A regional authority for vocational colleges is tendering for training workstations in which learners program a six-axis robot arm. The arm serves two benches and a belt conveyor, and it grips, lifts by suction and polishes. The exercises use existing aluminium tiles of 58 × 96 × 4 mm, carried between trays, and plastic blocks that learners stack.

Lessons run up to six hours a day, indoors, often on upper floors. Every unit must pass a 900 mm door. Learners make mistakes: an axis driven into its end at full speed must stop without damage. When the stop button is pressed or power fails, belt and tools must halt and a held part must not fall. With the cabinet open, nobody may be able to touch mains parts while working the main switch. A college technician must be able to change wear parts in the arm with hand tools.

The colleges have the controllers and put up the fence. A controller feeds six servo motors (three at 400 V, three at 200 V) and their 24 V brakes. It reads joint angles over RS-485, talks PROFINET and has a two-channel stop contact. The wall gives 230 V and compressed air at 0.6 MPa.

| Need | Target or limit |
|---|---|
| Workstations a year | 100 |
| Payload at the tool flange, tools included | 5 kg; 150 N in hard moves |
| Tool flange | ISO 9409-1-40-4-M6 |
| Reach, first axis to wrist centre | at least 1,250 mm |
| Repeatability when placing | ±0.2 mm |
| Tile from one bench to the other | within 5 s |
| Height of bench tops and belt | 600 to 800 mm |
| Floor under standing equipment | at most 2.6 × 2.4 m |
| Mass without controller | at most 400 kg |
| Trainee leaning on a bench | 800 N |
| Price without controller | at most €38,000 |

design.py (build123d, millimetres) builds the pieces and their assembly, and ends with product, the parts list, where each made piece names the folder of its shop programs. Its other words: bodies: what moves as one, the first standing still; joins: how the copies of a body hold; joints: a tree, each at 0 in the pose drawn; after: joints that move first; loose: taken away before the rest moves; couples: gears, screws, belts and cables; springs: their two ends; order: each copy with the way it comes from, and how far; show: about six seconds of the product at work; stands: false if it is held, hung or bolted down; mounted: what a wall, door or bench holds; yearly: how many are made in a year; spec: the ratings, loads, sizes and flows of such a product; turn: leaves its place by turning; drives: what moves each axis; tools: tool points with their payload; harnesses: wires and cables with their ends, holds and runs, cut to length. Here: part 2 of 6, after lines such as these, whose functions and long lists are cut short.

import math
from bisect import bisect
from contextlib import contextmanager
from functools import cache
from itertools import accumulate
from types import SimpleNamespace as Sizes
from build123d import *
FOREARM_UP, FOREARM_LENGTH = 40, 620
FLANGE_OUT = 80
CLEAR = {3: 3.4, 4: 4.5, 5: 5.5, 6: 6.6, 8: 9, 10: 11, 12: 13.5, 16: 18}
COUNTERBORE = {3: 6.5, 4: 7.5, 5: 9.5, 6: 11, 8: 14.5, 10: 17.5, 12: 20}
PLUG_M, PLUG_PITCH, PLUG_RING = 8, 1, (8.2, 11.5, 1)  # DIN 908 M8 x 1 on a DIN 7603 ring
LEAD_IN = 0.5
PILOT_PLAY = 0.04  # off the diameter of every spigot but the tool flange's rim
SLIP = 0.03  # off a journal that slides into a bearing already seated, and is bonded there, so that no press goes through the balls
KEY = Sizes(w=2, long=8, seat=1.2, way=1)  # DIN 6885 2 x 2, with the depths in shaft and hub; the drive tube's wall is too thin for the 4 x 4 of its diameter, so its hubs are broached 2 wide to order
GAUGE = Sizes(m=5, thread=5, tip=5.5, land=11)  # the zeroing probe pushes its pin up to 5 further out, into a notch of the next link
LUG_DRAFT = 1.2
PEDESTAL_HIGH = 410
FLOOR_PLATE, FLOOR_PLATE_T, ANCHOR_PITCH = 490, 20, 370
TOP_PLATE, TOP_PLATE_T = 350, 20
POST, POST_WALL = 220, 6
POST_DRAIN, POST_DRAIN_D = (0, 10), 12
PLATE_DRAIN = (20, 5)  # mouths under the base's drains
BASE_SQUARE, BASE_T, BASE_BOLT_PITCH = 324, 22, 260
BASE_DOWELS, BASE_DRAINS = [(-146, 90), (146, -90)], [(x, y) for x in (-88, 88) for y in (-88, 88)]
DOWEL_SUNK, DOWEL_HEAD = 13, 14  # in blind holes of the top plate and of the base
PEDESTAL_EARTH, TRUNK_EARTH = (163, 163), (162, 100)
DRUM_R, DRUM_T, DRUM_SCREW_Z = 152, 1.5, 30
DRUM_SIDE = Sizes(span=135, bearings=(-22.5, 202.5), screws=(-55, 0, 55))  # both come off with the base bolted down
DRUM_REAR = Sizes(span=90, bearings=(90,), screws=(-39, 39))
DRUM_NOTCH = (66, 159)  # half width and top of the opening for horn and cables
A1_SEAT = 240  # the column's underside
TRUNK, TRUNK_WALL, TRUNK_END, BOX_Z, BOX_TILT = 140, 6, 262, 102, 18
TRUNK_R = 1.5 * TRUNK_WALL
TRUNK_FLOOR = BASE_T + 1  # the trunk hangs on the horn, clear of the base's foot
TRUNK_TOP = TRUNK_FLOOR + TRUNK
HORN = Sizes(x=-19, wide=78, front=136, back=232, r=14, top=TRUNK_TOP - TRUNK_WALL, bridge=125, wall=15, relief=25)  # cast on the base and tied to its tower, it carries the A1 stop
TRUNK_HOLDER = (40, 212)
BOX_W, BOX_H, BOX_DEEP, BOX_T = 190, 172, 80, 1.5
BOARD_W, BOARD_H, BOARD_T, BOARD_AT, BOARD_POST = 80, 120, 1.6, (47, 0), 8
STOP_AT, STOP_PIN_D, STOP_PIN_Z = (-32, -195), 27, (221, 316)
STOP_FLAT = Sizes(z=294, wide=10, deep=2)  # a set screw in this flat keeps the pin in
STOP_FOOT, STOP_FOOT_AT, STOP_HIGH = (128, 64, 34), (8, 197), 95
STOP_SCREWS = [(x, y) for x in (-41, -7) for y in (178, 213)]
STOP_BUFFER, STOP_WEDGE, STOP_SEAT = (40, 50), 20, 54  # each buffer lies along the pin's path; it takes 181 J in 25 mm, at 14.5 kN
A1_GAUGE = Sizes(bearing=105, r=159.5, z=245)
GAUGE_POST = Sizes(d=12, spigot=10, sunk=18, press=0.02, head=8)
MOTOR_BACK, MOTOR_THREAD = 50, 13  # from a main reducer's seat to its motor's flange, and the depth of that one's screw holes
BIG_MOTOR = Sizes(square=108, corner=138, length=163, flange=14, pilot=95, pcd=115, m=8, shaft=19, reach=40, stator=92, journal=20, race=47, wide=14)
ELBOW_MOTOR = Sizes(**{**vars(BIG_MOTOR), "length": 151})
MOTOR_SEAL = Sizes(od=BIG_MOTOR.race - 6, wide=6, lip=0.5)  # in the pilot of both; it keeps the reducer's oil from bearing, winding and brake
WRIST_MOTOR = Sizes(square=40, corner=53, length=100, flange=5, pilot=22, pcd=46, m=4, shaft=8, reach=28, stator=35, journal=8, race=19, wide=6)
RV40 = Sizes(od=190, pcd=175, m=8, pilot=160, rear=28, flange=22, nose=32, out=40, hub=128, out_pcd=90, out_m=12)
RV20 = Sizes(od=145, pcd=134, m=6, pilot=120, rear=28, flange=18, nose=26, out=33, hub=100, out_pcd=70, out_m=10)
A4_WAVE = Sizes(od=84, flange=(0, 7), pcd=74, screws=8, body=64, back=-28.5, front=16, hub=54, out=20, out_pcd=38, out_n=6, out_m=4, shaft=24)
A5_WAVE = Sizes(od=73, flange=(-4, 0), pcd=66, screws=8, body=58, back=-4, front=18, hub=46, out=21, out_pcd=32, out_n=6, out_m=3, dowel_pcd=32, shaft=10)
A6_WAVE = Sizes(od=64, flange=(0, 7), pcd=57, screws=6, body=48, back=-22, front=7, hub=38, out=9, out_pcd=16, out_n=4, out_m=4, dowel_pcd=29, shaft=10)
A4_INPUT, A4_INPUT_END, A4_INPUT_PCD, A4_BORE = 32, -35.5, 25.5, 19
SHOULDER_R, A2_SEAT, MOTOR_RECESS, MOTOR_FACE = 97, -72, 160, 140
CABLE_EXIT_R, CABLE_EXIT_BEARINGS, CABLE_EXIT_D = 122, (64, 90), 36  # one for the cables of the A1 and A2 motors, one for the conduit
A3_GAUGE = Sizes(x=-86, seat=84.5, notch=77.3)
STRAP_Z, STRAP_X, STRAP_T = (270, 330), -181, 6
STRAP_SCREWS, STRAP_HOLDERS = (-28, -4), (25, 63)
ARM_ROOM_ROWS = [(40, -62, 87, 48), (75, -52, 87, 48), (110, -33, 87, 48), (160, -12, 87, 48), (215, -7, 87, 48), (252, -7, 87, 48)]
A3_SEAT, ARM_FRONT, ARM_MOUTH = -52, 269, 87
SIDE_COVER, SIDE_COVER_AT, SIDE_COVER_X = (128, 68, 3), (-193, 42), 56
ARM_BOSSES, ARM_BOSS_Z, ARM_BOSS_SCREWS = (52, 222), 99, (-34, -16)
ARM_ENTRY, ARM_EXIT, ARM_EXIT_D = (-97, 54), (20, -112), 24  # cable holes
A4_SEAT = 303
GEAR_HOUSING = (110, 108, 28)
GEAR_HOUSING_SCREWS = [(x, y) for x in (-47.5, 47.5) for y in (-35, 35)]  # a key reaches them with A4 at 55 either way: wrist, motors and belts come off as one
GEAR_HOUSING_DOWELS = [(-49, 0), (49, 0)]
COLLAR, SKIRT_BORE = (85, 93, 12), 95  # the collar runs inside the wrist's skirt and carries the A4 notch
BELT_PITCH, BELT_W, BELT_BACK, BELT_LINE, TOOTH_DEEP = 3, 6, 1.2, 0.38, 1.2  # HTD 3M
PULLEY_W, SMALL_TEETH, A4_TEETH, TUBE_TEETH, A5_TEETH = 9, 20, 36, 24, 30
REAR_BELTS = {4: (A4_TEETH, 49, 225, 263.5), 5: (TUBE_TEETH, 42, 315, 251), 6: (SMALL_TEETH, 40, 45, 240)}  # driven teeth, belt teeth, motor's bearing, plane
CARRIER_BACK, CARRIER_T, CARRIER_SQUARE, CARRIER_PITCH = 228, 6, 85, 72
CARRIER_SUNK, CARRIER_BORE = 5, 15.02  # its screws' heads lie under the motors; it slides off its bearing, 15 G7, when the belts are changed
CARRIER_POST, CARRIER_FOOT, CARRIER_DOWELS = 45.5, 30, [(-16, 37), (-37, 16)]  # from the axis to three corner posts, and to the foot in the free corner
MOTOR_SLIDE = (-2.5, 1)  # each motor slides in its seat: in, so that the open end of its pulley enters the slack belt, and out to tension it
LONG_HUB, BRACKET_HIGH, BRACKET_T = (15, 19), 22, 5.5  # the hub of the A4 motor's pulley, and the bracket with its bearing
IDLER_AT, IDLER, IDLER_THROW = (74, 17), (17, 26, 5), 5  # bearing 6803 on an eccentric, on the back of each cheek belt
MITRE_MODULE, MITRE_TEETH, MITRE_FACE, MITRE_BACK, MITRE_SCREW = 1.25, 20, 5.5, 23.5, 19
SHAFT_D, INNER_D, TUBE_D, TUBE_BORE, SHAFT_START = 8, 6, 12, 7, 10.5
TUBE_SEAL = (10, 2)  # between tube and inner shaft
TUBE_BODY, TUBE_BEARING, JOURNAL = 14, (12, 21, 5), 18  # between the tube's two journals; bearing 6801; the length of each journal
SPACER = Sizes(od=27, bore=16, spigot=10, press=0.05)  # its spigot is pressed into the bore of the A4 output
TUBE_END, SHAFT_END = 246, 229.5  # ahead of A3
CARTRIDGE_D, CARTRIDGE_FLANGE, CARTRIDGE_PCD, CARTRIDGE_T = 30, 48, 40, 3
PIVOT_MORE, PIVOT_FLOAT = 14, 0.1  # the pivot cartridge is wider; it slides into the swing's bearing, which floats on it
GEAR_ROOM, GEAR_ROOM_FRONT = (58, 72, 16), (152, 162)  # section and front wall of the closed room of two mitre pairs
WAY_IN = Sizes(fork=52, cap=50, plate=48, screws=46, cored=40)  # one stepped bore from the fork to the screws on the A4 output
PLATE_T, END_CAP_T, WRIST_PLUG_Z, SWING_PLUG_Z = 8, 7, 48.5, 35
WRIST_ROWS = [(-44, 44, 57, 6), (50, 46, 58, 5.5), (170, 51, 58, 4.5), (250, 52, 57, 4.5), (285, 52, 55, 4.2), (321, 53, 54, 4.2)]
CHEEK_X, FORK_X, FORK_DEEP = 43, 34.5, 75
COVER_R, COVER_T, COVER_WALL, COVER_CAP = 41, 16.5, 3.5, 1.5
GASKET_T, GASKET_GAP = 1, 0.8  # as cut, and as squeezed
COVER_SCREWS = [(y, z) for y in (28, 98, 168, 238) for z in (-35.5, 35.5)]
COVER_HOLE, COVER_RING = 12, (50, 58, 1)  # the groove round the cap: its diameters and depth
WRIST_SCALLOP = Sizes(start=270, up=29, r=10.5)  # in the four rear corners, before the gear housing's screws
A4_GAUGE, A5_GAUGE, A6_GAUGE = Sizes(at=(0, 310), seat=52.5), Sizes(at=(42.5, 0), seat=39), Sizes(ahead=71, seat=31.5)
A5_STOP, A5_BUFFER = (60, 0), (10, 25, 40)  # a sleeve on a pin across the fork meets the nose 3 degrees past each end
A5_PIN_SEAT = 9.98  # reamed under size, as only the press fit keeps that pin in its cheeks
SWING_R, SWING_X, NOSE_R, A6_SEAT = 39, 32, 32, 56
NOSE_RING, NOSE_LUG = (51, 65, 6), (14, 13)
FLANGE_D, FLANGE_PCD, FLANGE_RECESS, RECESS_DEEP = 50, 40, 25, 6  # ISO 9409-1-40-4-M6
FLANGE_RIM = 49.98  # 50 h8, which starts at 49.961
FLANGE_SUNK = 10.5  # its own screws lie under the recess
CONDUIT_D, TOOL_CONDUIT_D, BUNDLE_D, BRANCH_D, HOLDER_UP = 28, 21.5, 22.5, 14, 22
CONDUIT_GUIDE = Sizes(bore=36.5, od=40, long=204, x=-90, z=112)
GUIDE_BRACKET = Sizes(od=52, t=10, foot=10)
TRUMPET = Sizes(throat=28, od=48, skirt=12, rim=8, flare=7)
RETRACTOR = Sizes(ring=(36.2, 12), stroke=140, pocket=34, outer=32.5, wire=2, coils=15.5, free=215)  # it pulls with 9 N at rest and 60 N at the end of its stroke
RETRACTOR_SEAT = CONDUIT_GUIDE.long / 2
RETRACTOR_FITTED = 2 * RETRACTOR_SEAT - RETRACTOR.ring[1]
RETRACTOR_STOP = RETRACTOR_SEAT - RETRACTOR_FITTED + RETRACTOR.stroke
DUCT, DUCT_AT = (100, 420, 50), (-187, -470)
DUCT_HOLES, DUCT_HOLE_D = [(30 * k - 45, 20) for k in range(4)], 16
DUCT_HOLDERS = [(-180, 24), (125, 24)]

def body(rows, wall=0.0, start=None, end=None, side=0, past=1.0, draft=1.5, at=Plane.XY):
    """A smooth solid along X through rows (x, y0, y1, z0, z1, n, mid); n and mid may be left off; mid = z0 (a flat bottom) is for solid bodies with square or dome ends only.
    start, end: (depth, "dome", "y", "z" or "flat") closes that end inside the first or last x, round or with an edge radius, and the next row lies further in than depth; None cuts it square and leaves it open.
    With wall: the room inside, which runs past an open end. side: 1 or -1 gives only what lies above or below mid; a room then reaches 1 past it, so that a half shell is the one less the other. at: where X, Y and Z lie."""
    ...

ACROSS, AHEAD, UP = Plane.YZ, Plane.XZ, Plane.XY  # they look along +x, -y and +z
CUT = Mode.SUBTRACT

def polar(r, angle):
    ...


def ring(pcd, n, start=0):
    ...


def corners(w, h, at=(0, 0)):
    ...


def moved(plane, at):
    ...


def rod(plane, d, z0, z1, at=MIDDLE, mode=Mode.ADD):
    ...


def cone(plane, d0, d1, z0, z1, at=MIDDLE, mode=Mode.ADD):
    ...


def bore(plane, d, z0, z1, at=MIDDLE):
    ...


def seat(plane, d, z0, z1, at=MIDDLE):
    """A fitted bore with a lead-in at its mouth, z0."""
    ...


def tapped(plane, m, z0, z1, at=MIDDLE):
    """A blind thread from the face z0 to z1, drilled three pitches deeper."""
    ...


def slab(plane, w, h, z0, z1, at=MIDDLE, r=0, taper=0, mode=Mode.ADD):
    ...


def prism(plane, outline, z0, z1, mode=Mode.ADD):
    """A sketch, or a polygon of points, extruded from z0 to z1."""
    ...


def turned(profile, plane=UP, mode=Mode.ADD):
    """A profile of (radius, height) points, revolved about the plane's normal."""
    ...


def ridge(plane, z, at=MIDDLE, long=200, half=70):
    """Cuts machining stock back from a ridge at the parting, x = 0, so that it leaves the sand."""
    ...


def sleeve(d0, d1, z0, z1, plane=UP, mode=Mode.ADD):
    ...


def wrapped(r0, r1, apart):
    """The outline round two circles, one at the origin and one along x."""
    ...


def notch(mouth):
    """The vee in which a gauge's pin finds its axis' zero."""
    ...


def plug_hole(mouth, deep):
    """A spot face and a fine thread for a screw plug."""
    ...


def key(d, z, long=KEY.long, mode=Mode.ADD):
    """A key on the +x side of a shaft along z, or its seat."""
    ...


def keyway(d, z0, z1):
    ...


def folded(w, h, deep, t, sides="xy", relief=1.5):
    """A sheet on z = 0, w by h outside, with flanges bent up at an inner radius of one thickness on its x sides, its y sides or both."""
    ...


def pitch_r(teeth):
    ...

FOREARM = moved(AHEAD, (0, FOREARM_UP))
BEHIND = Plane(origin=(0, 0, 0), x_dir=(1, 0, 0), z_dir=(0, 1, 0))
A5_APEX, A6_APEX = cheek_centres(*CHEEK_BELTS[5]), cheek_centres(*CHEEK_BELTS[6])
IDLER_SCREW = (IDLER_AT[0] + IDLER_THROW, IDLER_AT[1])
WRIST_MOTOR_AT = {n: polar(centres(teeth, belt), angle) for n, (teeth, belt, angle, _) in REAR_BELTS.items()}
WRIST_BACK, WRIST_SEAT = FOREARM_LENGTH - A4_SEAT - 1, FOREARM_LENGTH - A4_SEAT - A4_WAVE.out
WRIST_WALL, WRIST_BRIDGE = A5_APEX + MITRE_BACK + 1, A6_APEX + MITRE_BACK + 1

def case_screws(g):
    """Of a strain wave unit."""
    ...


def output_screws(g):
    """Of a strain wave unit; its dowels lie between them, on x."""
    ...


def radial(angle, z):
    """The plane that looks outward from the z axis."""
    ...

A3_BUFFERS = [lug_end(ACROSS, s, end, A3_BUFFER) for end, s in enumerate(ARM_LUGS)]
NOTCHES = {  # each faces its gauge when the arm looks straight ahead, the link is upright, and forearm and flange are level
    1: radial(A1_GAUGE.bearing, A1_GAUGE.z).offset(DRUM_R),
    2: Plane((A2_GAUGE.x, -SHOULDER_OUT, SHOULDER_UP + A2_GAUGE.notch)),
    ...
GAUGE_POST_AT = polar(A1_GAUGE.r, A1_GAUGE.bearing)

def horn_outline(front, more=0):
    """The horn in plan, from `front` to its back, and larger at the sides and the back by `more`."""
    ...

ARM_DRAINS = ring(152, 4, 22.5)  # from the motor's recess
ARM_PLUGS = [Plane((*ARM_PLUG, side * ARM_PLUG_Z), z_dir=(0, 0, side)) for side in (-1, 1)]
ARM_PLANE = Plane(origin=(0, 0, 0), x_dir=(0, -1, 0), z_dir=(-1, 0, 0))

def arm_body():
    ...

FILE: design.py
@cache
def arm_cores():
    back = A3_SEAT + MOTOR_BACK
    with BuildPart() as room:
        add(body([(u, z0, z1, -half, half, 6.5, 0) for u, z0, z1, half in ARM_ROOM_ROWS], draft=0, at=ARM_PLANE))
        bore(ACROSS, MOTOR_RECESS + 14, -60, 60)
        slab(FOREARM, ARM_MOUTH - 6, ARM_MOUTH - 6, 240, 320, r=20)
        slab(ACROSS, 106, 46, 30, 90, [SIDE_COVER_AT], r=12, taper=1.5)
    with BuildPart() as elbow:  # the A3 motor's recess and its gear room
        turned([(0, -95), (55, -95), (57, A3_SEAT + 27), (44, A3_SEAT + 27), (44, back + 3), (MOTOR_RECESS / 2 - 3, back + 3), (MOTOR_RECESS / 2, back + 6),
                (MOTOR_RECESS / 2 - 2.5, 95), (0, 95)], ACROSS)
    return [max(room.solids(), key=lambda s: s.volume), elbow.part]


def make_arm_housing():
    back = A3_SEAT + MOTOR_BACK
    with BuildPart() as arm:
        add(arm_body())
        add(arm_cores(), mode=CUT)
        bore(ACROSS, 156, A3_SEAT, -70)
        bore(ACROSS, CLEAR[5], A3_SEAT, back + 6, ARM_DRAINS)
        seat(ACROSS, RV20.pilot, A3_SEAT, A3_SEAT + RV20.rear + 2)
        tapped(ACROSS, RV20.m, A3_SEAT, A3_SEAT + 14, ring(RV20.pcd, 16, 11.25))
        bore(ACROSS, MOTOR_FACE, back, back + 6)
        seat(ACROSS, ELBOW_MOTOR.pilot, back, A3_SEAT)
        tapped(ACROSS, ELBOW_MOTOR.m, back, back - MOTOR_THREAD, ring(ELBOW_MOTOR.pcd, 4, 45))
        slab(FOREARM, 140, 140, ARM_FRONT, ARM_FRONT + 10, mode=CUT)
        slab(FOREARM, ARM_MOUTH, ARM_MOUTH, 248, ARM_FRONT, r=10, mode=CUT)
        tapped(FOREARM, 4, ARM_FRONT, ARM_FRONT - 10, GEAR_HOUSING_SCREWS)
        bore(FOREARM, 5, ARM_FRONT, ARM_FRONT - 7, GEAR_HOUSING_DOWELS)
        slab(ACROSS, 150, 90, SIDE_COVER_X, 70, [SIDE_COVER_AT], mode=CUT)
        bore(ACROSS, 4, SIDE_COVER_X, 42, corners(SIDE_COVER[0] - 14, SIDE_COVER[1] - 14, SIDE_COVER_AT))
        slab(UP, 110, 40, ARM_BOSS_Z, 110, [(0, -u) for u in ARM_BOSSES], mode=CUT)
        tapped(UP, 5, ARM_BOSS_Z, ARM_BOSS_Z - 7.5, [(x, -u) for x in ARM_BOSS_SCREWS for u in ARM_BOSSES])
        bore(UP, GAUGE.land, A3_GAUGE.seat, A3_GAUGE.seat + 10, [(A3_GAUGE.x, 0)])
        bore(UP, GAUGE.m, A3_GAUGE.notch, A3_GAUGE.seat, [(A3_GAUGE.x, 0)])
        bore(ACROSS, 46, -53, -70, [ARM_ENTRY])
        bore(ACROSS, CABLE_EXIT_D, -38, -53, [ARM_ENTRY])
        bore(UP, ARM_EXIT_D, -15, -60, [ARM_EXIT])
        for face in A3_BUFFERS:
            tapped(face, 8, 0, -11)
        for mouth in ARM_PLUGS:  # oil in and out; both holes open behind the reducer's case
            plug_hole(mouth, 41)
    return arm.part


WRIST_PLUGS = [Plane((0, y, side * WRIST_PLUG_Z), z_dir=(0, 0, side)) for side, y in ((1, WRIST_WALL - 10), (-1, A6_APEX + MITRE_SCREW))]  # a key reaches the A6 gear's screw through the lower one
SWING_PLUG = Plane((0, 0, -SWING_PLUG_Z), z_dir=(0, 0, -1))
PLATE_SCREW = (WRIST_BRIDGE + PLATE_T / 2, 0)
WRIST_STEPS = [(WAY_IN.fork, FORK_DEEP + 9), (WAY_IN.cap, GEAR_ROOM_FRONT[1] + 1), (WAY_IN.plate, WRIST_BRIDGE + PLATE_T), (WAY_IN.screws, WRIST_WALL)]


def cheek_land(r):
    """The flat on which a wrist cover lies."""
    return Pos(-20, 0) * wrapped(110, r, A5_APEX + 20)


@cache
def wrist_body():
    with BuildPart() as wrist:
        add(body([(y, -high, high, -half, half, n, 0) for y, high, half, n in WRIST_ROWS], start=(44, "z"), at=ACROSS))
        for side in (-1, 1):
            prism(ACROSS, cheek_land(COVER_R - 2), side * (CHEEK_X + 2.5), side * 70, CUT)
        ridge(BEHIND, WRIST_BACK + 3.5)
    return wrist.part


@cache
def wrist_cores():
    with BuildPart() as fork:
        for side in (-1, 1):
            slab(ACROSS, 2 * FORK_DEEP, 150, 0, side * FORK_X, r=15, taper=2)
    with BuildPart() as room:  # a dry room with two windows, then the gear room, parted by the wall for the bearing plate
        start, (end, front) = FORK_DEEP + 8, GEAR_ROOM_FRONT
        slab(BEHIND, 2 * FORK_X, 78, start, end, r=8)
        rod(BEHIND, WAY_IN.cored, end, A5_APEX)
        for y, d in ((end, WAY_IN.cap), (WRIST_BRIDGE - 1, WAY_IN.plate)):
            cone(BEHIND, d + 2, WAY_IN.cored, y, y + (d + 2 - WAY_IN.cored) / 2)
        for side, apex, y0, y1 in ((-1, A6_APEX, front, WRIST_BRIDGE - 1), (1, A5_APEX, WRIST_BRIDGE + PLATE_T + 4, WRIST_WALL - 2.5)):
            slab(BEHIND, *GEAR_ROOM[:2], y0, y1, r=GEAR_ROOM[2])
            cone(ACROSS, CARTRIDGE_D - 5, CARTRIDGE_D - 8, side * 25, side * 80, [(apex, 0)])
            slab(ACROSS, end - start - 6, 54, side * 30, side * 80, [((start + end) / 2, 0)], r=10, taper=1.5)
    with BuildPart() as skirt:
        turned([(0, WRIST_SEAT + 6), (40, WRIST_SEAT + 6), (40, 360), (0, 363)], BEHIND)
    return [fork.part, room.part, skirt.part]


def make_wrist_housing():
    with BuildPart() as wrist:
        add(wrist_body())
        add(wrist_cores(), mode=CUT)
        for side in (-1, 1):
            prism(ACROSS, cheek_land(COVER_R + 1), side * CHEEK_X, side * 70, CUT)
            slab(ACROSS, 80, 40, side * CHEEK_X, side * 70, [(WRIST_SCALLOP.start + 40, up * (WRIST_SCALLOP.up + 20)) for up in (-1, 1)], r=WRIST_SCALLOP.r, mode=CUT)
            tapped(ACROSS, 3, side * CHEEK_X, side * (CHEEK_X - 5.5), COVER_SCREWS)
            tapped(ACROSS, 4, side * CHEEK_X, side * (CHEEK_X - 10), [IDLER_SCREW])
        for side, y, more in ((1, A5_APEX, 0), (-1, A6_APEX, 0), (-1, 0, PIVOT_MORE)):
            seat(moved(ACROSS, (y, 0)), CARTRIDGE_D + more, side * CHEEK_X, side * 25)
            tapped(moved(ACROSS, (y, 0)), 3, side * CHEEK_X, side * FORK_X, ring(CARTRIDGE_PCD + more, 4))
        seat(ACROSS, A5_WAVE.body, CHEEK_X, 30)
        bore(ACROSS, 3, CHEEK_X, 30, case_screws(A5_WAVE))
        slab(BEHIND, 140, 140, WRIST_BACK, WRIST_BACK + 10, mode=CUT)
        bore(BEHIND, SKIRT_BORE, WRIST_BACK, WRIST_SEAT + 3)
        seat(BEHIND, A4_WAVE.hub, WRIST_SEAT + 3, WRIST_SEAT)
        seat(BEHIND, SPACER.od + 1, WRIST_SEAT, WRIST_WALL)
        bore(BEHIND, CLEAR[4], WRIST_SEAT, WRIST_WALL, output_screws(A4_WAVE))
        for d, y in WRIST_STEPS:
            bore(BEHIND, d, FORK_DEEP - 5, y)
        bore(ACROSS, 5, CHEEK_X, 0, [PLATE_SCREW])
        for mouth in WRIST_PLUGS:
            plug_hole(mouth, 15)
        bore(ACROSS, A5_PIN_SEAT, -CHEEK_X, CHEEK_X, [A5_STOP])
        for plane, gauge in ((UP, A4_GAUGE), (ACROSS, A5_GAUGE)):
            bore(plane, GAUGE.land, gauge.seat, gauge.seat + 10, [gauge.at])
            bore(plane, GAUGE.m, gauge.seat, gauge.seat - 10, [gauge.at])
    return wrist.part


@cache
def swing_body():
    with BuildPart() as swing:
        turned([(0, -SWING_X - 2), (SWING_R - 1, -SWING_X - 2), (SWING_R, 0), (SWING_R - 1, SWING_X + 2), (0, SWING_X + 2)], ACROSS)
        turned([(0, 0), (NOSE_R - 0.5, 0), (NOSE_R - 0.5, A6_SEAT + 2), (0, A6_SEAT + 4)], AHEAD)
        slab(ACROSS, 14, 12, 0, SWING_X + 2, [(SWING_R, 0)], r=3, taper=LUG_DRAFT)  # rib for the A5 notch
    return swing.part


@cache
def swing_cores():
    with BuildPart() as core:
        turned([(0, -60), (15.5, -60), (17, 0), (17, 14), (7.5, 14), (7.5, 27), (27, 27), (26, 60), (0, 60)], ACROSS)
        turned([(0, 0), (12, 0), (12, 37), (21, 37), (21, 95), (0, 97)], AHEAD)
    return [core.part]


def make_swing_housing():
    face = CHEEK_X - A5_WAVE.out
    with BuildPart() as swing:
        add(swing_body())
        add(swing_cores(), mode=CUT)
        for side in (-1, 1):
            bore(ACROSS, 100, side * SWING_X, side * 40)
        bore(ACROSS, A5_WAVE.body + 3, SWING_X, face + 2)
        seat(ACROSS, A5_WAVE.hub, face + 2, face)
        seat(ACROSS, 42, -SWING_X, -SWING_X + 7)  # bearing 6806
        bore(ACROSS, 39, -SWING_X, face - 5)
        bore(ACROSS, CLEAR[3], face, face - 5, output_screws(A5_WAVE))
        bore(ACROSS, 4, face, face - 5, ring(A5_WAVE.dowel_pcd, 2))
        notch(NOTCHES[5])
        plug_hole(SWING_PLUG, 18)
        bore(AHEAD, 80, A6_SEAT, A6_SEAT + 10)
        seat(AHEAD, A6_WAVE.body, A6_SEAT, A6_SEAT + A6_WAVE.back - 0.5)
        bore(AHEAD, 30, A6_SEAT, 10)
        tapped(AHEAD, 3, A6_SEAT, A6_SEAT - 8, case_screws(A6_WAVE))
    return swing.part


# ================================================================ pedestal, drum and connector box
def make_floor_plate():
    with BuildPart() as plate:
        slab(UP, FLOOR_PLATE, FLOOR_PLATE, 0, FLOOR_PLATE_T, r=6)
        bore(UP, 20, 0, FLOOR_PLATE_T, corners(ANCHOR_PITCH, ANCHOR_PITCH))
        bore(UP, 40, 0, FLOOR_PLATE_T)  # vent for welding
    return plate.part


def make_pedestal_post():
    high = PEDESTAL_HIGH - FLOOR_PLATE_T - TOP_PLATE_T
    with BuildPart() as post:
        slab(UP, POST, POST, 0, high, r=2 * POST_WALL)
        slab(UP, POST - 2 * POST_WALL, POST - 2 * POST_WALL, 0, high, r=POST_WALL, mode=CUT)
        bore(ACROSS, POST_DRAIN_D, 0, POST, [POST_DRAIN])
    return post.part


def make_top_plate():
    funnel, floor = PLATE_DRAIN[0], TOP_PLATE_T - PLATE_DRAIN[1]
    with BuildPart() as plate:
        slab(UP, TOP_PLATE, TOP_PLATE, 0, TOP_PLATE_T, r=6)
        bore(UP, 16, 0, TOP_PLATE_T, corners(BASE_BOLT_PITCH, BASE_BOLT_PITCH))
        seat(UP, 10, TOP_PLATE_T, TOP_PLATE_T - DOWEL_SUNK, BASE_DOWELS)
        tapped(UP, 5, TOP_PLATE_T, TOP_PLATE_T - 11, [PEDESTAL_EARTH])
        bore(UP, CLEAR[6], 0, TOP_PLATE_T, BASE_DRAINS)
        bore(UP, funnel, TOP_PLATE_T, floor, BASE_DRAINS)
        cone(UP, funnel, CLEAR[6], floor, floor - 0.3 * (funnel - CLEAR[6]), BASE_DRAINS, CUT)
    return plate.part


DRUM_SEAM = 0.4  # degrees between two panels


def make_drum_panel(s=DRUM_SIDE):
    with BuildPart() as drum:  # its middle lies on +x
        with BuildSketch(AHEAD.rotated((0, 0, (DRUM_SEAM - s.span) / 2))):
            with Locations((DRUM_R - DRUM_T, BASE_T + 0.5)):
                Rectangle(DRUM_T, A1_SEAT - BASE_T - 2.5, align=Align.MIN)
        revolve(axis=Axis.Z, revolution_arc=s.span - DRUM_SEAM)
        for angle in s.screws:
            bore(radial(angle, DRUM_SCREW_Z), CLEAR[4], 140, 160)
    return drum.part


def make_rear_drum_panel():
    edge = math.degrees(math.asin(DRUM_NOTCH[0] / DRUM_R))
    with BuildPart() as drum:
        add(make_drum_panel(DRUM_REAR))
        prism(UP, [(0, 0), polar(200, -edge), polar(200, edge)], 0, DRUM_NOTCH[1], CUT)
    return drum.part


TRUNK_Z = TRUNK_FLOOR + TRUNK / 2
BOX_PLANE = Plane(origin=(0, TRUNK_END, BOX_Z), x_dir=(-1, 0, 0), z_dir=(0, *polar(1, BOX_TILT)))
STOP_R, STOP_BEARING = math.hypot(*STOP_AT), math.degrees(math.atan2(-STOP_AT[1], -STOP_AT[0]))
STOP_SEATS = [Plane((*polar(STOP_R, angle), STOP_HIGH - STOP_BUFFER[0] / 2), (*polar(1, angle), 0), (*polar(1, angle + 90 * side), 0)).offset(-STOP_SEAT)
              for side in (-1, 1) for angle in [STOP_BEARING + side * STOP_WEDGE]]
HORN_ROOM, POST_NOTCH, POST_NOTCH_AT = 2.5, (18, 50, 8.5), (GAUGE_POST_AT[0], GAUGE_POST_AT[1] - 16)  # the trunk slides over horn and gauge post

def make_cable_trunk():
    with BuildPart() as trunk:
        slab(AHEAD, TRUNK, TRUNK, -133, -300, [(0, TRUNK_Z)], r=TRUNK_R)
        slab(AHEAD, TRUNK - 2 * TRUNK_WALL, TRUNK - 2 * TRUNK_WALL, -133, -300, [(0, TRUNK_Z)], r=TRUNK_R - TRUNK_WALL, mode=CUT)
        split(bisect_by=BOX_PLANE, keep=Keep.BOTTOM)
        bore(UP, 2 * DRUM_R + 2, 0, 200)
        prism(UP, horn_outline(0, HORN_ROOM), 0, TRUNK_Z, CUT)
        slab(UP, *POST_NOTCH[:2], TRUNK_Z, TRUNK_TOP, [POST_NOTCH_AT], r=POST_NOTCH[2], mode=CUT)
        bore(UP, 5, TRUNK_FLOOR, TRUNK_FLOOR + TRUNK_WALL, [TRUNK_HOLDER])
        bore(UP, CLEAR[12], TRUNK_TOP, HORN.top, STOP_SCREWS)
        bore(ACROSS, 5, TRUNK / 2, TRUNK / 2 - TRUNK_WALL, [TRUNK_EARTH])
    return trunk.part


def make_gauge_post():
    g, high = GAUGE_POST, A1_GAUGE.z - HORN.top
    r, tight = g.d / 2, (g.spigot + g.press) / 2
    with BuildPart() as post:  # pressed into the base, and touched by neither trunk nor stop; its flat looks along x
        turned([(0, -g.sunk), (tight - LEAD_IN, -g.sunk), (tight, 1.5 - g.sunk), (tight, 0), (r, 0), (r, high + g.head - LEAD_IN), (r - LEAD_IN, high + g.head), (0, high + g.head)])
        slab(ACROSS, 2 * g.d, 2 * g.head, 0, g.d, [(0, high)], mode=CUT)
        bore(ACROSS, GAUGE.m, 0, -g.d, [(0, high)])
    return post.part


BOARD_HOLES = corners(BOARD_W - 10, BOARD_H - 10)
BOX_POSTS = [(BOARD_AT[0] + x, BOARD_AT[1] + y) for x, y in BOARD_HOLES]
BOX_WINDOW, BOX_WINDOW_AT, BOX_EARTH = (56, 106, 12), (-26, -10), (-45, 74)
POWER_SOCKET_AT, POWER_SOCKET_PITCH = (8, 50), (103, 32)  # size 16B
SIDE_SOCKETS, DATA_SOCKET_AT = [(-62, 20), (-12, 15), (62, 15)], (40, 48)
LID_SCREWS, LID_DEEP = [(x, BOX_DEEP - 9) for x in (-70, 70)], 17


def make_connector_box():
    with BuildPart() as box:
        folded(BOX_W, BOX_H, BOX_DEEP - BOX_T, BOX_T)  # its corners are welded shut when it is welded to the trunk
        slab(UP, *BOX_WINDOW[:2], 0, BOX_T, [BOX_WINDOW_AT], r=BOX_WINDOW[2], mode=CUT)
        bore(UP, CLEAR[5], 0, BOX_T, [BOX_EARTH])
        side = (-BOX_W / 2, -BOX_W / 2 + BOX_T)
        slab(ACROSS, 86, 35, *side, [POWER_SOCKET_AT], r=3, mode=CUT)
        bore(ACROSS, CLEAR[4], *side, corners(*POWER_SOCKET_PITCH, POWER_SOCKET_AT))
        bore(ACROSS, 12.4, *side, SIDE_SOCKETS)
        bore(AHEAD, 20.4, -BOX_H / 2, -BOX_H / 2 + BOX_T, [DATA_SOCKET_AT])
        bore(AHEAD, 2.3, -BOX_H / 2, BOX_H / 2, LID_SCREWS)
        bore(UP, 4.2, 0, BOX_T, BOX_POSTS)
    return box.part


def make_box_lid():
    with BuildPart() as lid:
        folded(BOX_W, BOX_H + 2 * BOX_T, LID_DEEP, BOX_T, "y")
        bore(AHEAD, 3.4, -BOX_H, BOX_H, [(x, BOX_DEEP + BOX_T - z) for x, z in LID_SCREWS])
    return lid.part


def make_lid_gasket():
    with BuildPart() as gasket:  # the box's rim presses a quarter into it
        slab(UP, BOX_W, BOX_H - 0.6, 0, 2)
        slab(UP, BOX_W - 20, BOX_H - 20, 0, 2, r=5, mode=CUT)
    return gasket.part


def make_edge_guard():
    w, h, r = BOX_WINDOW
    with BuildPart() as guard:
        for z0, z1 in ((-1, 0), (BOX_T, BOX_T + 1)):
            slab(UP, w + 8, h + 8, z0, z1, r=r + 4)
        slab(UP, w, h, 0, BOX_T, r=r)
        slab(UP, w - 3, h - 3, -1, BOX_T + 1, r=r - 1.5, mode=CUT)
    return guard.part


def make_resolver_board():
    with BuildPart() as board:
        slab(UP, BOARD_W, BOARD_H, 0, BOARD_T)
        bore(UP, 3.2, 0, BOARD_T, BOARD_HOLES)
    return board.part


def make_stop_block():
    with BuildPart() as block:  # A1 is its z axis
        slab(UP, *STOP_FOOT[:2], 0, STOP_FOOT[2], [STOP_FOOT_AT], r=4)
        with BuildSketch() as wedge:
            Polygon(*[tuple(face.from_local_coords((x * side, 0, 0)))[:2] for face, side in zip(STOP_SEATS, (1, -1)) for x in (-24, 24)], align=None)
            fillet(wedge.vertices(), 3)
        extrude(amount=STOP_HIGH)
        bore(UP, CLEAR[12], 0, STOP_FOOT[2], STOP_SCREWS)
        for face in STOP_SEATS:
            tapped(face, 8, 0, -11)
    return block.part


def make_stop_pin():
    long, r = STOP_PIN_Z[1] - STOP_PIN_Z[0], (STOP_PIN_D - SLIP) / 2
    with BuildPart() as pin:  # a sliding fit, so that it strains its socket only when it strikes, and can be changed afterwards
        turned([(0, 0), (r - 3, 0), (r, 3), (r, long - 2), (r - LEAD_IN, long), (0, long)])
        slab(AHEAD, STOP_PIN_D, STOP_FLAT.wide, STOP_PIN_D / 2 - STOP_FLAT.deep, STOP_PIN_D, [(0, STOP_FLAT.z - STOP_PIN_Z[0])], mode=CUT)
    return pin.part


def make_conduit_strap():
    with BuildPart() as strap:
        slab(UP, 124, 24, 0, STRAP_T, [(16, 0)], r=4)
        bore(UP, CLEAR[5], 0, STRAP_T, [(y, 0) for y in STRAP_SCREWS])
        bore(UP, 5, 0, STRAP_T, [(y, 0) for y in STRAP_HOLDERS])
    return strap.part


def make_guide_bracket():
    g, b = CONDUIT_GUIDE, GUIDE_BRACKET
    sole, screws = ARM_BOSS_Z - g.z, [(x - g.x, b.t / 2) for x in ARM_BOSS_SCREWS]
    with BuildPart() as bracket:
        with BuildSketch() as outline:
            Circle(b.od / 2)
            with Locations((0, sole)):
                RectangleRounded(screws[1][0] + 8, b.foot, 2, align=(Align.MIN, Align.MIN))
            fillet([v for v in outline.vertices() if 0 < v.X < b.od / 2 - 0.1], 8)
            Circle(g.od / 2 + 0.1, mode=CUT)
        extrude(amount=b.t)
        bore(AHEAD, CLEAR[5], -sole, -sole - b.foot, screws)
    return bracket.part


def make_conduit_guide():
    """The retractor's tube: the wrist draws the tool's conduit out of it until the ring meets the step in its bore, and the spring pulls it back."""
    g = CONDUIT_GUIDE
    with BuildPart() as guide:
        rod(UP, g.od, -RETRACTOR_SEAT, RETRACTOR_SEAT)
        chamfer(guide.edges().filter_by(GeomType.CIRCLE), LEAD_IN)
        bore(UP, RETRACTOR.pocket, -RETRACTOR_SEAT, RETRACTOR_SEAT)
        bore(UP, g.bore, -RETRACTOR_SEAT, RETRACTOR_STOP)
    return guide.part


def make_guide_trumpet():
    """One on each end of the tube; their skirts keep it between the brackets."""
    t = TRUMPET
    r, out = (CONDUIT_GUIDE.od - 0.2) / 2, t.od / 2  # a press fit for acetal
    with BuildPart() as trumpet:
        turned([(t.throat / 2, 0), (r, 0), (r, -t.skirt), (out, -t.skirt), (out, t.rim - 0.5), (out - 0.5, t.rim), (t.throat / 2, t.rim)])
        fillet(trumpet.edges().group_by(Axis.Z)[-1].sort_by(SortBy.LENGTH)[0], t.flare)
    return trumpet.part


def make_retractor_spring():
    with BuildPart() as spring:
        rod(UP, RETRACTOR.outer, 0, RETRACTOR_FITTED)
        bore(UP, RETRACTOR.outer - 2 * RETRACTOR.wire, 0, RETRACTOR_FITTED)
    return spring.part


def make_retractor_ring():
    d, long = RETRACTOR.ring
    with BuildPart() as clamp:
        rod(UP, d, 0, long)
        bore(UP, TOOL_CONDUIT_D + 0.6, 0, long)
    return clamp.part


def make_side_cover():
    w, h, t = SIDE_COVER
    with BuildPart() as cover:
        slab(UP, w, h, 0, t, r=7)
        bore(UP, CLEAR[4], 0, t, corners(w - 14, h - 14))
    return cover.part


def make_side_gasket():
    w, h, _ = SIDE_COVER
    with BuildPart() as gasket:
        slab(UP, w, h, 0, GASKET_T, r=7)
        slab(UP, w - 20, h - 20, 0, GASKET_T, r=13, mode=CUT)
        bore(UP, CLEAR[4], 0, GASKET_T, corners(w - 14, h - 14))
    return gasket.part


def make_floor_duct():
    with BuildPart() as duct:
        folded(DUCT[0], DUCT[1], DUCT[2] - 2, 1, "x")
        bore(UP, 9, 0, 1, [(30, -150), (-30, 150)])  # floor fixing
        bore(ACROSS, CLEAR[5], 0, DUCT[0], DUCT_HOLDERS)
        bore(ACROSS, DUCT_HOLE_D, 0, DUCT[0], DUCT_HOLES)
        bore(ACROSS, 2.3, -60, 60, [(y, DUCT[2] - 9) for y in (-90, 90)])
    return duct.part


def make_duct_lid():
    with BuildPart() as lid:
        folded(DUCT[0] + 2, DUCT[1] - 200, 15, 1, "x")
        bore(ACROSS, 3.4, -60, 60, [(y, 9) for y in (-90, 90)])
    return lid.part


# ================================================================ wrist drive and wrist
CARRIER_SCREWS, CARRIER_HIGH = corners(CARRIER_PITCH, CARRIER_PITCH), ARM_FRONT - CARRIER_BACK


def make_gear_housing():
    w, h, r = GEAR_HOUSING
    t = A4_SEAT - ARM_FRONT
    with BuildPart() as housing:
        slab(UP, w, h, 0, t, r=r)
        seat(UP, A4_WAVE.body, t, 0)
        tapped(UP, 3, t, t - 8, case_screws(A4_WAVE))
        sleeve(*COLLAR[:2], t, t + COLLAR[2])
        notch(NOTCHES[4])
        bore(UP, CLEAR[4], 0, t, GEAR_HOUSING_SCREWS)
        bore(UP, COUNTERBORE[4], t, t - 6, GEAR_HOUSING_SCREWS)
        tapped(UP, 4, 0, 11, CARRIER_SCREWS)
        bore(UP, 5, 0, 7, GEAR_HOUSING_DOWELS + CARRIER_DOWELS)
    return housing.part


def wrist_motor_screws(n):
    x, y = WRIST_MOTOR_AT[n]
    return [(x + a, y + b) for a, b in ring(WRIST_MOTOR.pcd, 2, REAR_BELTS[n][2] + 90)]


def make_motor_carrier():
    with BuildPart() as carrier:  # foot and posts lead the motors' heat into the gear housing, at 7 W/K
        slab(UP, CARRIER_SQUARE, CARRIER_SQUARE, 0, CARRIER_HIGH, r=10)
        slab(UP.rotated((0, 0, 45)), 2 * CARRIER_POST, CARRIER_POST + CARRIER_FOOT, CARRIER_T, CARRIER_HIGH, [(0, (CARRIER_FOOT - CARRIER_POST) / 2)], mode=CUT)
        with BuildSketch():
            for n, (_, _, angle, _) in REAR_BELTS.items():
                for wide, at in ((WRIST_MOTOR.pilot + 0.1, [WRIST_MOTOR_AT[n]]), (CLEAR[4], wrist_motor_screws(n))):
                    with Locations(*at), Locations(polar(sum(MOTOR_SLIDE) / 2, angle)):
                        SlotCenterToCenter(MOTOR_SLIDE[1] - MOTOR_SLIDE[0], wide, angle)
        extrude(amount=CARRIER_T, mode=CUT)
        seat(UP, CARRIER_BORE, CARRIER_T, 0)  # bearing F696
        bore(UP, CLEAR[4], 0, CARRIER_HIGH, CARRIER_SCREWS)
        bore(UP, COUNTERBORE[4], 0, CARRIER_SUNK, CARRIER_SCREWS)
        bore(UP, 5, CARRIER_HIGH, CARRIER_HIGH - 7, CARRIER_DOWELS)
    return carrier.part


def make_pulley_bracket():
    with BuildPart() as bracket:  # takes the A4 belt's pull off the motor's shaft; the motor's screws hold it, so both slide as one
        for turn in (90, 270):
            prism(UP.rotated((0, 0, turn)), wrapped(13, 4.5, WRIST_MOTOR.pcd / 2), 0, BRACKET_HIGH)
        slab(UP, 30, 32, 0, BRACKET_HIGH - BRACKET_T, mode=CUT)
        seat(UP, 21, BRACKET_HIGH, BRACKET_HIGH - 4)  # bearing 6702
        bore(UP, 19, 0, BRACKET_HIGH)
        tapped(UP, 4, 0, 12, ring(WRIST_MOTOR.pcd, 2, 90))
    return bracket.part


def keyed(d, steps, seats):
    """A shaft of nominal diameter d in steps (diameter, where it ends), with a lead-in at each end, and keyseats (height, length)."""
    for (size, end), start in zip(steps, [0, *[end for _, end in steps]]):
        rod(UP, size, start, end)
    rims = edges().filter_by(GeomType.CIRCLE).sort_by(Axis.Z)
    chamfer([rims[0], rims[-1]], LEAD_IN)
    for z, seat_long in seats:
        key(d, z, seat_long, CUT)


def run_out(z, way):
    """A keyseat for a key at z that runs out at the shaft's end."""
    return z + way * KEY.long / 2, 2 * KEY.long


CHEEK_BELT_X = CHEEK_X + CARTRIDGE_T + 1.5 + PULLEY_W / 2
MITRE_KEY = MITRE_SCREW - SHAFT_START


def make_drive_tube():
    tip = FOREARM_LENGTH - A5_APEX - SHAFT_START
    long = tip - TUBE_END
    with BuildPart() as tube:
        keyed(TUBE_D, [(TUBE_D - SLIP, JOURNAL), (TUBE_BODY, long - JOURNAL), (TUBE_D - SLIP, long)], [(MITRE_KEY, KEY.long), run_out(tip - REAR_BELTS[5][3], 1)])
        bore(UP, TUBE_BORE, 0, tip)
        bore(UP, TUBE_SEAL[0], 0, TUBE_SEAL[1])
    return tube.part


def make_drive_shaft():
    tip = FOREARM_LENGTH - A6_APEX - SHAFT_START
    with BuildPart() as shaft:
        keyed(INNER_D, [(INNER_D - SLIP, JOURNAL + 1), (INNER_D, tip - SHAFT_END)], [run_out(MITRE_KEY, -1), (tip - REAR_BELTS[6][3], KEY.long)])
    return shaft.part


def make_cross_shaft():
    with BuildPart() as shaft:
        keyed(SHAFT_D, [(SHAFT_D - SLIP, CHEEK_BELT_X + PULLEY_W / 2 - SHAFT_START)], [(MITRE_KEY, KEY.long), run_out(CHEEK_BELT_X - SHAFT_START, 1)])
    return shaft.part


def make_bearing_spacer():
    long, r, tight = WRIST_SEAT - A5_APEX - MITRE_BACK, SPACER.od / 2, (A4_BORE + SPACER.press) / 2
    end, (_, race, wide) = long + SPACER.spigot, TUBE_BEARING
    with BuildPart() as spacer:  # centres the tube's front bearing on the A4 output, and passes the gear's thrust on to it
        turned([(0, 0), (r - LEAD_IN, 0), (r, LEAD_IN), (r, long), (tight, long), (tight, end - 1), (tight - 0.3, end), (0, end)])
        bore(UP, SPACER.bore, 0, end)
        bore(UP, race - 2, 0, wide + 1)
        seat(UP, race, 0, wide)
    return spacer.part


def make_bearing_plate():
    r = (WAY_IN.plate - PILOT_PLAY) / 2
    with BuildPart() as plate:  # for bearing F696; grease passes through the two threads by which it is drawn out
        turned([(0, 0), (r, 0), (r, PLATE_T - LEAD_IN), (r - LEAD_IN, PLATE_T), (0, PLATE_T)])
        seat(UP, 15, 0, PLATE_T)
        bore(UP, 8, 0, PLATE_T, ring(32, 2, 90))
    return plate.part


def make_cartridge(more=0):
    r, start, end = (CARTRIDGE_D - 0.02) / 2, MITRE_BACK + 1, CHEEK_X + CARTRIDGE_T
    rim = (CARTRIDGE_FLANGE + more) / 2
    shoulder = [(r, SWING_X + PIVOT_FLOAT), (r + 1.5, SWING_X + PIVOT_FLOAT), (r + 1.5, FORK_X)]  # behind the inner ring of bearing 6806
    step = [*shoulder, (r + more / 2 - LEAD_IN, FORK_X), (r + more / 2, FORK_X + LEAD_IN)] if more else []
    with BuildPart() as cartridge:  # two bearings F688 in one bore
        turned([(8, start), (r - LEAD_IN, start), (r, start + LEAD_IN), *step, (r + more / 2, CHEEK_X), (rim, CHEEK_X), (rim, end), (8, end)])
        bore(UP, CLEAR[3], CHEEK_X, end, ring(CARTRIDGE_PCD + more, 4))
    return cartridge.part


ECCENTRIC_HIGH = CHEEK_BELT_X - CHEEK_X + IDLER[2] / 2


def make_belt_eccentric():
    r, shoulder = IDLER[0] / 2, ECCENTRIC_HIGH - IDLER[2]
    with BuildPart() as eccentric:  # a pin in one hole swings it round the screw in the other
        turned([(0, 0), (r + 1, 0), (r + 1, shoulder), (r, shoulder), (r, ECCENTRIC_HIGH - 0.3), (r - 0.3, ECCENTRIC_HIGH), (0, ECCENTRIC_HIGH)])
        bore(UP, CLEAR[4], 0, ECCENTRIC_HIGH, ring(2 * IDLER_THROW, 2))
    return eccentric.part


def toothed(teeth, z0, z1):
    """An HTD 3M rim."""
    tip, groove = pitch_r(teeth) - BELT_LINE, 1.9
    with BuildSketch(mode=Mode.PRIVATE) as rim:
        Circle(tip)
        with PolarLocations(tip - TOOTH_DEEP + 2, teeth):
            SlotOverall(4, groove, mode=CUT)
    prism(UP, rim.sketch, z0, z1)


def make_a4_pulley():
    with BuildPart() as pulley:
        toothed(A4_TEETH, -4, 3)
        rod(UP, 37, 3, 7)
        seat(UP, A4_INPUT, 7, 4)
        bore(UP, 16.5, 0, 4)
        bore(UP, 18, -4, 0)  # bearing 6701
        bore(UP, CLEAR[3], -4, 4, ring(A4_INPUT_PCD, 4))
    return pulley.part


def make_a5_pulley():
    with BuildPart() as pulley:
        toothed(A5_TEETH, -3.5, 3.5)
        rod(UP, 32, 3.5, 4.5)
        bore(UP, SHAFT_D, -3.5, 4.5)
        keyway(SHAFT_D, -3.5, 4.5)
        with BuildSketch(mode=Mode.PRIVATE) as windows:
            for start in (60, 240):
                SlotArc(Edge.make_circle(8.5, start_angle=start, end_angle=start + 60), 3.6)
        prism(UP, windows.sketch, -4, 5, CUT)
        bore(ACROSS, 3, 0, 16)
    return pulley.part


def cover_pocket():
    with BuildSketch(mode=Mode.PRIVATE) as pocket:
        add(wrapped(COVER_R - COVER_WALL, COVER_R - COVER_WALL, A5_APEX))
        with Locations(*COVER_SCREWS):
            Circle(5.5, mode=CUT)
        fillet([v for v in pocket.vertices() if 10 < v.X < A5_APEX + 15], 4.5)
    return pocket.sketch


def make_wrist_cover():
    with BuildPart() as cover:
        prism(UP, wrapped(COVER_R, COVER_R, A5_APEX), 0, COVER_T)
        fillet(cover.edges().group_by(Axis.Z)[-1], 6)
        rod(UP, COVER_RING[0], COVER_T, COVER_T + COVER_CAP)
        sleeve(*COVER_RING[:2], COVER_T - COVER_RING[2], COVER_T, mode=CUT)
        prism(UP, cover_pocket(), 0, COVER_T - 2.5, CUT)
        bore(UP, COVER_HOLE, 0, COVER_T, [A5_GAUGE.at])  # for the zeroing probe
        bore(UP, CLEAR[3], 0, COVER_T, COVER_SCREWS)
        bore(UP, COUNTERBORE[3], COVER_T, COVER_T - 6, COVER_SCREWS)
    return cover.part


def make_wrist_gasket():
    with BuildPart() as gasket:
        prism(UP, wrapped(COVER_R, COVER_R, A5_APEX), 0, GASKET_T)
        prism(UP, cover_pocket(), 0, GASKET_T, CUT)
        bore(UP, CLEAR[3], 0, GASKET_T, COVER_SCREWS)
    return gasket.part


FLANGE_DOWEL = [(0, FLANGE_PCD / 2)]


def make_tool_flange():
    back, r = A6_SEAT + A6_WAVE.out - FLANGE_OUT, FLANGE_RIM / 2
    with BuildPart() as flange:  # ISO 9409-1-40-4-M6
        turned([(0, back - 2), (3.5, back - 2), (3.98, back - 1.5), (3.98, back), (r, back), (r, -LEAD_IN), (r - LEAD_IN, 0), (0, 0)])
        seat(UP, FLANGE_RECESS, 0, -RECESS_DEEP)
        bore(UP, 6, 0, back, ring(FLANGE_PCD, 4, 45))
        bore(UP, 6, 0, -6.5, FLANGE_DOWEL)
        bore(UP, CLEAR[4], 0, back, output_screws(A6_WAVE))
        bore(UP, COUNTERBORE[4], 0, -FLANGE_SUNK, output_screws(A6_WAVE))
        bore(UP, 4, back, back + 6, ring(A6_WAVE.dowel_pcd, 2))
        notch(NOTCHES[6])
    return flange.part


def make_nose_ring():
    (inside, outside, t), (wide, high) = NOSE_RING, NOSE_LUG
    with BuildPart() as collar:  # round the flange, on the A6 reducer's screws; its lug holds the feed-through's stator, and takes the A6 gauge while the head is off
        sleeve(inside, outside, 0, high)
        slab(UP, outside, wide, 0, high, [(-outside / 2, 0)], mode=Mode.INTERSECT)
        sleeve(inside, outside, 0, t)
        slab(ACROSS, outside, outside, -A6_GAUGE.seat, -outside, mode=CUT)
        bore(ACROSS, GAUGE.m, 0, -outside, [(0, A6_GAUGE.ahead - A6_SEAT - A6_WAVE.front)])
        bore(UP, CLEAR[3], 0, t, case_screws(A6_WAVE))
    return collar.part


# ================================================================ bought drives: servo motors, shaft along +z from the flange
def motor_zones(m):
    """Stator, brake, rear bearing and resolver, each from its front to its back."""
    return [(-a * m.length, -b * m.length) for a, b in ((0.17, 0.58), (0.61, 0.75))] + [(-0.78 * m.length, -0.78 * m.length - m.wide), (-0.89 * m.length, -0.97 * m.length)]


def motor_sockets(m):
    return [22 - m.length, 58 - m.length]  # resolver, power


def make_motor_case(m):
    stator, brake, bearing, resolver = motor_zones(m)
    large = m is not WRIST_MOTOR
    with BuildPart() as case:
        slab(UP, m.square, m.square, 0, -m.length)
        turned([(0, 0), (m.corner / 2, 0), (m.corner / 2, 12 * large - m.length + 1), (m.corner / 2 - 14 * large - 1, -m.length), (0, -m.length)], mode=Mode.INTERSECT)
        rod(UP, m.pilot - PILOT_PLAY, 0, 6 if large else 2.5)
        head = COUNTERBORE[m.m] + 0.5
        slab(UP, 2 * head, 2 * head, -m.flange, -m.length, ring(m.pcd + head * math.sqrt(2), 4, 45), r=head / 2, mode=CUT)
        bore(UP, CLEAR[m.m], 0, -m.flange, ring(m.pcd, 4, 45))
        turned([(0, 7), (m.race / 2 - 3, 7), (m.race / 2 - 3, -2), (m.race / 2, -2), (m.race / 2, -2 - m.wide), (m.stator / 2, -2 - m.wide), (m.stator / 2, brake[1]),
                (m.race / 2, brake[1]), (m.race / 2, resolver[1]), (0, resolver[1])], mode=CUT)
        if large:
            rod(UP, 34, -m.length, -m.length - 14)  # cap over the shaft's end
            sleeve(m.pilot - 3.2, m.pilot + 1, 1.6, 4.4, mode=CUT)  # O-ring groove
            for z in (stator[1], bearing[0]):  # seams of brake and resolver covers
                with BuildSketch(mode=Mode.PRIVATE) as seam:
                    Rectangle(m.square + 2, m.square + 2)
                    Rectangle(m.square - 2, m.square - 2, mode=CUT)
                prism(UP, seam.sketch, z + 22 * (z == stator[1]) + 4, z + 22 * (z == stator[1]) + 5, CUT)
            bore(BEHIND, 16, m.square / 2, m.square / 2 - 6, [(0, -z) for z in motor_sockets(m)])
        else:
            slab(UP, 30, 26, -m.length, -m.length - 3, r=2)  # block of two sockets
    return case.part


def make_motor_rotor(m):
    stator, brake, bearing, resolver = motor_zones(m)
    j, gap = m.journal / 2 - 0.02, m.stator * 0.3 - 0.5
    with BuildPart() as rotor:
        turned([(0, m.reach), (m.shaft / 2 - LEAD_IN, m.reach), (m.shaft / 2, m.reach - LEAD_IN), (m.shaft / 2, 0), (j, -1), (j, -2.05 - m.wide), (j + 2, -2.05 - m.wide),
                (j + 2, stator[0] - 5), (gap, stator[0] - 5), (gap, stator[1] + 5), (j + 2, stator[1] + 5), (j + 2, brake[0] - 2.3), (gap + 3, brake[0] - 2.3),
                (gap + 3, brake[0] - 4.7), (j + 2, brake[0] - 4.7), (j + 2, bearing[0] + 0.05), (j, bearing[0] + 0.05), (j, resolver[0]), (j + 1.5, resolver[0]),
                (j + 1.5, resolver[1] + 1), (0, resolver[1] + 1)])
        if m is WRIST_MOTOR:
            key(m.shaft, m.reach - 11, 20)
        else:
            slab(ACROSS, 6, 28, 6, m.shaft / 2 + 2.5, [(0, 21)], r=2.9)  # key DIN 6885 6 x 6
            bore(UP, 6, m.reach, m.reach - 16)
    return rotor.part


def make_motor_stator(m):
    (front, back), r, gap = motor_zones(m)[0], m.stator / 2, m.stator * 0.3
    with BuildPart() as stator:
        turned([(gap + 1, front), (r - 2, front), (r - 2, front - 5), (r, front - 5), (r, back + 5), (r - 2, back + 5), (r - 2, back), (gap + 1, back),
                (gap + 1, back + 5), (gap, back + 5), (gap, front - 5), (gap + 1, front - 5)])
    return stator.part


def make_motor_brake(m):
    front, back = motor_zones(m)[1]
    with BuildPart() as brake:
        sleeve(m.journal + 6, m.stator, front, back)
        bore(UP, m.stator * 0.6 + 7, front - 2, front - 5)
    return brake.part


def make_motor_resolver(m):
    with BuildPart() as resolver:
        sleeve(m.journal + 4, m.race, *motor_zones(m)[3])
    return resolver.part


def make_motor_bearing(m):
    with BuildPart() as bearing:
        sleeve(m.journal, m.race, 0, -m.wide)
    return bearing.part


def make_motor_seal(m):
    s = MOTOR_SEAL
    with BuildPart() as seal:
        sleeve(m.shaft + 3, s.od, 0, s.wide)
        sleeve(m.shaft - 2 * s.lip, m.shaft + 3, s.wide - 3, s.wide - 1)  # the lip, before it is stretched over the shaft
    return seal.part


def make_angled_socket():
    with BuildPart() as socket:
        rod(UP, 16, 0, -5)
        slab(UP, 26, 26, 0, 4, r=3)
        rod(UP, 22, 4, 36)
        rod(moved(ACROSS, (0, 25)), 20, 0, 20)
        rod(moved(ACROSS, (0, 25)), 17, 20, 28)
    return socket.part


def make_round_plug():
    with BuildPart() as plug:
        turned([(8.5, 0), (10.5, 0), (10.5, 16), (9, 17), (9, 38), (10, 38), (10, 48), (6, 54), (0, 54), (0, 8), (8.5, 8)])
    return plug.part


# ---------------------------------------------------------------- cycloidal reducers: seat on z = 0, output towards +z
def make_reducer_case(g):
    r, p = g.hub / 2, (g.pilot - PILOT_PLAY) / 2
    with BuildPart() as case:
        turned([(r + 6, -g.rear), (p - 1, -g.rear), (p, 1 - g.rear), (p, -7.8), (p - 1.6, -7.8), (p - 1.6, -5), (p, -5), (p, 0), (g.od / 2, 0), (g.od / 2, g.flange - 1),
                (g.od / 2 - 1, g.flange), (p - 1, g.flange), (p - 1, g.nose), (r + 6, g.nose), (r + 6, 13), (r + 2, 13), (r + 2, -9), (r + 6, -9)])
        bore(UP, CLEAR[g.m], 0, g.flange, ring(g.pcd, 16, 11.25))
    return case.part


def make_reducer_carrier(g):
    r = (g.hub - PILOT_PLAY) / 2
    with BuildPart() as carrier:
        turned([(16, -19), (r + 2, -19), (r + 2, -17.05), (r, -17.05), (r, -9.5), (16, -9.5)])
        turned([(0, 13.5), (r, 13.5), (r, 21.05), (r + 2, 21.05), (r + 2, 22), (r, 22), (r, g.out - LEAD_IN), (r - LEAD_IN, g.out), (0, g.out)])
        rod(UP, 0.18 * g.hub, -10, 14, ring(0.66 * g.hub, 3, 60))
        bore(UP, 12, -19, 14, ring(0.6 * g.hub, 3))
        bore(UP, g.out_m, g.out, g.out - 1.6 * g.out_m, ring(g.out_pcd, 6))
        if g is RV40:  # the drain port, with a branch to the room between the outer main bearing and the seal
            bore(UP, PLUG_M, g.out, g.out - 10)
            bore(UP, PLUG_M - PLUG_PITCH, g.out, 0)
            bore(AHEAD, 4, 0, g.hub, [(0, g.nose - 5.5)])
    return carrier.part


def make_cycloid_disc(g):
    lobes = 39
    with BuildPart() as disc:
        with BuildSketch():
            with BuildLine():
                Spline([polar(g.hub / 2 + (1.4 if k % 2 else -0.8), 180 * k / lobes) for k in range(2 * lobes)], periodic=True)
            make_face()
        extrude(amount=10.5)
        bore(UP, 32, 0, 11)
        bore(UP, 0.18 * g.hub + 4, 0, 11, ring(0.66 * g.hub, 3, 60))
        bore(UP, 18, 0, 11, [(x + 1, y) for x, y in ring(0.6 * g.hub, 3)])
    return disc.part


def make_reducer_crank(g):
    with BuildPart() as crank:
        rod(UP, 12, -27, 14)
        rod(UP, 18, -9, 13, [(1, 0)])
        rod(UP, 0.6 * g.hub - 30.6, -27, -20)
    return crank.part


def make_reducer_bearing(g):
    with BuildPart() as bearing:
        sleeve(g.hub, g.hub + 12, 0, 8)
    return bearing.part


def make_reducer_seal(g):
    with BuildPart() as seal:
        sleeve(g.hub + 2, g.hub + 12, g.nose - 3.5, g.nose)
        sleeve(g.hub - 1.4, g.hub + 2, g.nose - 3, g.nose - 0.5)  # the lip, before it is stretched over the carrier
    return seal.part


def make_input_gear():
    with BuildPart() as gear:  # on the motor's shaft
        rod(UP, 30, 7, BIG_MOTOR.reach + 5)
        seat(UP, BIG_MOTOR.shaft, 7, BIG_MOTOR.reach)
        slab(UP, 6, 6, 7, BIG_MOTOR.reach, [(BIG_MOTOR.shaft / 2 - 0.2, 0)], mode=CUT)
        bore(UP, CLEAR[6], BIG_MOTOR.reach, BIG_MOTOR.reach + 5)
    return gear.part


# ---------------------------------------------------------------- strain wave units: seat on z = 0, output towards +z
def make_wave_housing(g):
    r, b, race = g.hub / 2 + 0.05, (g.body - PILOT_PLAY) / 2, g.front - 4
    with BuildPart() as housing:
        rod(UP, 2 * b, g.back, g.front)
        rod(UP, g.od, *g.flange)
        if g is A6_WAVE:
            rod(UP, 28, g.back, MITRE_BACK + 1 - A6_SEAT)
        turned([(0, g.front), (r, g.front), (r, race + 2.5), (r + 2.5, race), (r, race - 2.5), (r, g.back + 4), (0, g.back + 4)], mode=CUT)
        bore(UP, g.shaft + 0.06, -50, 10)
        bore(UP, CLEAR[3], *g.flange, case_screws(g))
    return housing.part

def make_wave_output(g):
    r, race = (g.hub - PILOT_PLAY) / 2, g.front - 4
    with BuildPart() as output:  # flange and flexspline
        turned([(0, g.out), (r - LEAD_IN, g.out), (r, g.out - LEAD_IN), (r, race + 2.5), (r - 2.5, race), (r, race - 2.5), (r, g.back + 5), (r - 1, g.back + 5), (r - 1, race - 4), (0, race - 4)])
        bore(UP, g.out_m, g.out, g.out - 8, output_screws(g))
        if g is A4_WAVE:
            bore(UP, A4_BORE, race - 5, g.out)
        else:
            bore(UP, 4, g.out, g.out - 6, ring(g.dowel_pcd, 2))
        if g is A6_WAVE:
            seat(UP, 8, g.out, g.out - 3)
    return output.part


def make_wave_rollers(g):
    r, race = g.hub / 2 + 0.05, g.front - 4
    with BuildPart() as rollers:
        turned([(r, race + 2.5), (r + 2.5, race), (r, race - 2.5), (r - 2.5, race)])
    return rollers.part


def make_wave_generator(g):
    with BuildPart() as generator:
        rod(UP, g.hub - 2.2, g.back + 5, g.back + 12)
        rod(UP, g.shaft + 4, g.back + 4.05, g.back + 5)
        if g is A4_WAVE:
            rod(UP, g.shaft, g.back - 1, g.back + 5)
            rod(UP, A4_INPUT - PILOT_PLAY, A4_INPUT_END, g.back - 0.3)
            bore(UP, A4_BORE, A4_INPUT_END, 0)
            bore(UP, 3, A4_INPUT_END, A4_INPUT_END + 5, ring(A4_INPUT_PCD, 4))
        else:
            shoulder, tip, screw = (CHEEK_X - CHEEK_BELT_X + v for v in (3.5, -4.5, 0)) if g is A5_WAVE else (v - A6_SEAT for v in (MITRE_BACK, SHAFT_START, MITRE_SCREW))
            rod(UP, g.shaft, shoulder, g.back + 5)
            rod(UP, SHAFT_D, tip, shoulder)
            rod(UP, 6, g.back + 12, g.front - 8.05)
            key(SHAFT_D, screw - 0.5)
    return generator.part


# ---------------------------------------------------------------- bought gears, pulleys, belts and bearings
def make_mitre_gear(hole):
    """The cones' apex is the origin, and the hub lies towards +z."""
    m, slant = MITRE_MODULE, MITRE_MODULE * MITRE_TEETH / math.sqrt(2)
    toe = 1 - MITRE_FACE / slant
    heel = lambda up, f=1: (f * (slant + up) / math.sqrt(2), f * (slant - up) / math.sqrt(2))
    flank = [(-1.25 * m, 0.42 * m), (-0.5 * m, 0.66 * m), (0, 0.85 * m), (0.5 * m, 1.1 * m), (1.3 * m, 1.58 * m)]
    gap = [(up, side * half) for side in (1, -1) for up, half in flank[::side]]
    space = Solid.make_loft([Wire.make_polygon([(heel(up, f)[0], f * y, heel(up, f)[1]) for up, y in gap]) for f in (toe - 0.1, 1.05)], ruled=True)
    with BuildPart() as gear:
        turned([(hole / 2, heel(-1.6 * m, toe)[1]), heel(-1.6 * m, toe), heel(m, toe), heel(m), (10, slant * math.sqrt(2) - 10), (10, MITRE_BACK - 0.5),
                (hole / 2 + 1.2, MITRE_BACK - 0.5), (hole / 2 + 1.2, MITRE_BACK), (hole / 2, MITRE_BACK)])
        add([Rot(0, 0, 360 * k / MITRE_TEETH) * space for k in range(MITRE_TEETH)], mode=CUT)
        keyway(hole, 0, MITRE_BACK)
        bore(ACROSS, 3, 0, 11, [(0, MITRE_SCREW)])
    return gear.part
